Builders of gas panels and vacuum lines for chip plants need joints that they can open to change a valve or filter and then close again leak-tight. We need the weld-on half of such a joint: a short face seal gland with a butt weld end, for 1/4 inch line. Fitters weld it to the tube without filler, then clamp it with a nut against a metal gasket. The gasket is renewed at each remake; the gland is not. It carries silane, hydrogen, inert gases, and dry chlorine or hydrogen chloride near room temperature. No pocket may hold gas, and no polymer or grease may touch it.

The maker is a precision fittings firm with machining, forming, welding, finishing and clean packing, and suppliers of wrought, cast, forged and sintered metal.

| Target or limit | Value |
|---|---|
| Volume | 100,000 a year |
| Factory cost | 5 euros at most |
| Overall length | 21 mm at most |
| Straight length for the weld head | 8 mm at least |
| Working pressure, room temperature | 300 bar at least; burst at four times that |
| Vacuum | 1e-9 mbar after a 200 °C bake |
| Wetted surface | Ra 0.3 µm or finer |
| Nut's clamping force | 6.5 kN normal, 8 kN highest, without flattening the sealing face |

| Given neighbour | Sizes, mm |
|---|---|
| Stainless tube | 6.35 outside, 0.89 wall |
| Nut, 9/16-18 | Back bore 9.1; thread's minor diameter 12.75; pushes on a shoulder 4.8 behind the gasket contact |
| Gasket, annealed nickel or stainless | 11.9 outside, 5.6 inside, 0.7 thick |
| Gasket retainer | Clips over an 11.4 cylinder |
| Opposite half | Raised ring on a 7.85 circle, 0.4 high |

---

**What the joint asks of the gland**

Three loads matter. Gas pressure tries to burst the thinnest wall, which is at the tube weld. The nut squeezes the seal end with up to 8 kN. Pressure also pushes the two halves apart: 30 N/mm² over the 7.85 mm sealing circle is 1.45 kN. The normal 6.5 kN clamp is more than four times that, so the seal stays loaded.

The clamp acts only between the gland's shoulder and the gasket. The weld end carries pressure and whatever the line pushes on it. So the seal end needs hardness, and the weld end needs a wall that matches the tube.

**One piece or two**

A length of bought tube welded to a turned head would shorten the bore to be drilled. It would also add 100,000 factory welds a year, each with a root to inspect and a leak test, and would bring weld heat nearer to the sealing face. I make the gland in one piece, with a straight 4.6 mm bore. The only weld is then the fitter's, at the far end from the seal.

**A ring against a ring**

The opposite half presses a raised ring into the gasket. My side could be a plain flat face, which is easier to turn and harder to dent. But the force spreads through the 0.7 mm gasket. If it spreads at 45 degrees from a 0.6 mm contact, it reaches my face about 2 mm wide: 8,000 / (π × 7.85 × 2) = 162 MPa. That is below the 172 MPa yield of annealed stainless, so a stainless gasket would not flow into the marks of my face even at the highest clamp.

I therefore put a matching bead opposite: crest on 7.85 mm, 0.4 mm proud, with a section radius of 0.8 mm. Its crown, 25 degrees each side of the crest, is 0.68 mm wide. Only this band needs the finest finish. Its edges lie 0.075 mm below the crest, so the joins between turning tools stay off the sealing line.

**Hard enough to use again**

The bead must indent the gasket and keep its own form. At its foot it is 1.39 mm wide, or 34.2 mm² round the circle, so 8 kN gives 234 MPa. Annealed 316L yields at about 172 MPa and would give way. Cold-drawn 316L bar with at least 450 MPa yield holds there, with the narrower crown judged under the weak spots, and it must not be annealed afterwards.

A corrosion-resistant nickel alloy would stand wet chlorides better. At an assumed 50 euros a kilogram, though, the blank alone would cost over 1 euro of the 5 allowed, and these gases are dry. The cost aim settles it for 316L, which also welds to the tube without filler.

**The weld end**

The stub takes the tube's 6.35 mm diameter. With the 4.6 mm bore its wall is 0.875 mm, within 0.015 mm of the tube's. The weld face is square and has no chamfer, so the whole wall butts and there is no groove to fill.

The fitter's weld anneals the stub's end, so I judge it as soft metal. Thick-wall theory at 300 bar gives √3 × 30 × 6.35² / (6.35² − 4.6²) = 109 MPa, or 0.64 of 172 MPa. At 351 bar, the usual rating of this tube, it is 128 MPa, or 0.74. The gland can carry the tube's own rating.

The stub is 9.6 mm long, with 9.4 mm straight before the blend. That covers the weld head's 8 mm and leaves 1.4 mm for refacing.

**Guiding and seating the nut**

A neck of 8.9 mm runs in the nut's 9.1 mm bore with 0.2 mm of play. A cone at 60 degrees to the axis leads the nut from stub to neck in 0.74 mm of length. At 30 degrees it would take 2.2 mm, and a square step would catch the nut's edge.

The collar is 12.65 mm in diameter, so it passes the 12.75 mm thread crests, and 1.8 mm thick. Its rear face is the shoulder, 4.8 mm behind the bead's crest. Between the relief's radius and the outer chamfer the flat runs from 8.81 to 12.25 mm, and the nut, with its 9.1 mm bore, covers 52.8 mm² of it. At 8 kN that area bears 151 MPa, about a third of the bar's yield. A nut with a broken bore edge bears on somewhat less area.

A plain 0.3 mm corner radius on the neck would run out at 9.5 mm diameter, well under the nut's seat. A relief 0.8 mm wide, ramped at 20 degrees, would bring the run-out in only to 9.17 mm, and a square-edged nut pushed fully to one side would still ride 0.03 mm up the radius. I make the relief 1.3 mm wide. It sinks the corner by 0.34 mm and brings the run-out in to 8.81 mm, inside the neck's own 8.9 mm, so the nut seats flat wherever its play leaves it.

In front of the collar, the head is 11.4 mm in diameter for the retainer. Its 0.4 mm edge chamfer helps the clip on.

**No slot under the gasket**

The gasket's 5.6 mm hole is smaller than the bead's inner foot at 6.46 mm, so its inner edge overhangs. If the bore's mouth opened only to 5.6 mm, a flat ledge would remain under that overhang, with a slot at most 0.4 mm high that purges badly. I run a 90 degree cone right out to the bead's foot. It adds about 7 mm³ to the passage, but the recess is open and drains into the bore.

**Why bar, at 100,000 a year**

Sintered and cast blanks risk pores, which leak, hold gas and polish badly. Forged blanks are sound, but every face would still be turned. From 14.3 mm bar the blank weighs about 24 g for a 5.8 g gland; at an assumed 8 euros a kilogram that is 0.2 euro of steel. Forging has little to save, so the gland is turned from bar in two chuckings:

1. Weld face, stub, cone, neck, relief, shoulder and collar are turned together, and the bore is drilled and reamed. The weld face is finished after reaming, from the bore outward, to leave no burr. The piece is parted off.
2. The finished weld end is gripped, and head, end face, bead and mouth are turned together.

This asks for outside steps that a tool can follow, 0.3 mm radii in the inner corners, and open flanks on the bead. The bore is four diameters deep and open at both ends, so it can be honed. The crown then gets a light polish with a soft pad while spinning, since tumbling would dent it. Electropolishing, passivating, washing and drying follow; no blind hole holds acid.

**Bought items and fitting**

The factory buys bar, protective caps and bags, and has nothing to assemble. Nut, gasket and retainer are sold apart.

The fitter slides the nut over the stub first, thread toward the bead, because it cannot go on after welding. Then the cap comes off to let purge gas through, and the tube is squared, butted, purged and welded. A new gasket goes in, and the nut is run finger tight and given its prescribed turn, about 1/8. A helium test finishes the job.

**Check against the brief**

| Target | Verdict |
|---|---|
| 100,000 a year | Suited to bar-fed turning; capacity to be tested |
| 5 euros | Not costed; served by 316L, bar stock, two chuckings and pad-polishing only the crown |
| Length 21 mm | Met: 18.3 mm |
| Straight stub 8 mm | Met: 9.4 mm |
| 300 bar | Met by calculation: 109 MPa in the annealed stub |
| Burst 1,200 bar | To be tested; ln(6.35/4.6) × 485 MPa strength suggests about 1,560 bar |
| 1e-9 mbar after 200 °C | To be tested; all metal, no closed pocket |
| Ra 0.3 µm | To be tested; fine turning, honing and electropolishing aim at 0.25 µm |
| 8 kN without flattening | To be tested; the foot holds at 234 MPa, and the crown should hold by the sum below, though its 477 MPa is above the bar's 450 MPa yield |
| Neighbours | Sizes met |

**Weak spots I accept**

- Over its 0.68 mm crown the bead sees 8,000 / (π × 7.85 × 0.68) = 477 MPa, slightly above the bar's plain yield. Surrounding metal supports the contact, but there is no hard stop, and overtightening will flatten the bead. A gland with a damaged bead must be cut off. The bead's flanks lean at least 30 degrees from the load, so plasticity theory puts flattening at 2/√3 × 450 × (1 + π/6) = 792 MPa, against 8,000 / (π × 7.85 × 0.6) = 541 MPa even on the 0.6 mm contact assumed earlier. Before release, glands must show that they keep their crowns when clamped at 8 kN against a stainless gasket.
- The annealed weld is weak in bending. A 150 N side push on the middle of the head, 16.6 mm from the weld, gives 137 MPa before pressure is added. The line must be supported.

design.py (build123d, millimetres) builds the pieces and their assembly, and ends with product, the parts list, where each made piece names the folder of its shop programs. Its other words: bodies: what moves as one, the first standing still; order: each copy with the way it comes from, and how far; stands: false if it is held, hung or bolted down; mounted: what a wall, door or bench holds; part_of: the larger machine; yearly: how many are made in a year; spec: the ratings, loads, sizes and flows of such a product.

FILE: design.py
from math import radians, sqrt, tan

from build123d import *


LENGTH = 18.3  # weld face to the bead's crest
BORE_D = 4.6  # straight through
WORKING_BAR = 351  # at room temperature; the rating of the tube that it is welded to
BAR_YIELD = 450  # MPa at least: cold-drawn stock, so that the bead indents the annealed gasket and keeps its form

# Weld end 6.35: square and burr-free, so that its whole wall butts against 1/4 x 0.035 inch tube and fuses without filler
STUB_D = 6.35
STUB_L = 9.6

# Face seal 1/4 gland: the neck guides the nut, the collar takes its thrust, the head takes a gasket retainer
NECK_D = 8.9
COLLAR_D = 12.65
HEAD_D = 11.4
SHOULDER_TO_CREST = 4.8
COLLAR_T = 1.8
COLLAR_CHAMFER = 0.2
HEAD_CHAMFER = 0.4
CONE_ANGLE = 60  # from the axis
BLEND_R = 0.3
RELIEF_W = 1.3  # undercut that lets the nut seat flat on the shoulder, even when pushed fully to one side
RELIEF_ANGLE = 20

# Face seal 1/4 bead: bears on a gasket 11.9 x 5.6 x 0.7
BEAD_D = 7.85  # crest circle
BEAD_H = 0.4
BEAD_R = 0.8
CROWN_ANGLE = 25  # each side of the crest: the polished band that the gasket touches, free of tool joins
MOUTH_ANGLE = 90  # cone from the bead's foot to the bore

NECK_Z = STUB_L + (NECK_D - STUB_D) / 2 / tan(radians(CONE_ANGLE))
SHOULDER_Z = LENGTH - SHOULDER_TO_CREST
HEAD_Z = SHOULDER_Z + COLLAR_T
FACE_Z = LENGTH - BEAD_H
RELIEF_D = NECK_D - 2 * RELIEF_W * tan(radians(RELIEF_ANGLE))
BEAD_W = 2 * sqrt(BEAD_R**2 - (BEAD_R - BEAD_H) ** 2)
MOUTH_D = BEAD_D - BEAD_W
AXIS_Z = COLLAR_D / 2


def corners(sketch, *places):
    """The sketch's corner at each (diameter, height) place."""
    return [sketch.vertices().sort_by_distance((d / 2, z))[0] for d, z in places]


def make_gland():
    with BuildPart() as gland:
        with BuildSketch(Plane.XZ) as outline:
            # Stub, cone, neck, relief, collar and head, from the weld face up
            Polygon(
                (0, 0), (STUB_D / 2, 0), (STUB_D / 2, STUB_L),
                (NECK_D / 2, NECK_Z), (NECK_D / 2, SHOULDER_Z - RELIEF_W), (RELIEF_D / 2, SHOULDER_Z),
                (COLLAR_D / 2, SHOULDER_Z), (COLLAR_D / 2, HEAD_Z),
                (HEAD_D / 2, HEAD_Z), (HEAD_D / 2, FACE_Z), (0, FACE_Z),
                align=None,
            )
            # Sealing bead
            with Locations((BEAD_D / 2, LENGTH - BEAD_R)):
                Circle(BEAD_R)
            fillet(corners(outline, (STUB_D, STUB_L), (NECK_D, NECK_Z), (RELIEF_D, SHOULDER_Z)), BLEND_R)
            fillet(corners(outline, (HEAD_D, HEAD_Z), (BEAD_D + BEAD_W, FACE_Z)), BLEND_R)  # roots of head and bead
            chamfer(corners(outline, (COLLAR_D, SHOULDER_Z), (COLLAR_D, HEAD_Z)), COLLAR_CHAMFER)
            chamfer(corners(outline, (HEAD_D, FACE_Z)), HEAD_CHAMFER)
        revolve(axis=Axis.Z)
        # Gas passage, with its mouth inside the bead
        with Locations((0, 0, FACE_Z)):
            CounterSinkHole(BORE_D / 2, MOUTH_D / 2, counter_sink_angle=MOUTH_ANGLE)
    return gland.part


if __name__ == "__main__":
    assembly = Compound(children=[
        Location((0, 0, AXIS_Z), (0, 90, 0)) * make_gland(),  # Gland-1
    ])

product = {
    "name": "Face seal gland 1/4, short, tube butt weld",
    "yearly": 100000,
    # The bar is cold drawn to BAR_YIELD; the finish is electropolished and passivated
    "pieces": {"Gland": {"folder": "gland", "material": "stainless steel 316L", "finish": "polished stainless steel"}},
    "bodies": {"gland": ["Gland-1"]},
    "order": [{"put": ["Gland-1"]}],
    "stands": False,
    "mounted": ["Gland-1"],  # held by its weld to the line and by the joint's nut, which is sold apart
    "part_of": "high purity gas line",
    "spec": {
        "size": [LENGTH, COLLAR_D, COLLAR_D],
        "grams": 5.8,
        "mates": [
            ["Gland-1", "face seal 1/4 gland", [LENGTH, 0, AXIS_Z], [1, 0, 0]],
            ["Gland-1", "weld end 6.35", [0, 0, AXIS_Z], [-1, 0, 0]],
        ],
        "vacuum": ["Gland-1"],
        "mbar": 1e-9,
        "bake_c": 200,
        "wetted": ["Gland-1"],
        "meets": ["N2", "Ar", "H2", "SiH4", "dry Cl2", "dry HCl"],  # the reactive gases only near room temperature
        "bar": WORKING_BAR,
        "range_c": [-28, 538],  # with a stainless gasket, and at reduced pressure when hot
        "flows": [{"of": "nitrogen", "bar": WORKING_BAR, "in": [1, 0, AXIS_Z], "out": [LENGTH - 1, 0, AXIS_Z], "bore": BORE_D}],
        "loads": [{"in": "Gland-1", "bar": WORKING_BAR}],  # the nut also clamps shoulder to bead with up to 8 kN
    },
}
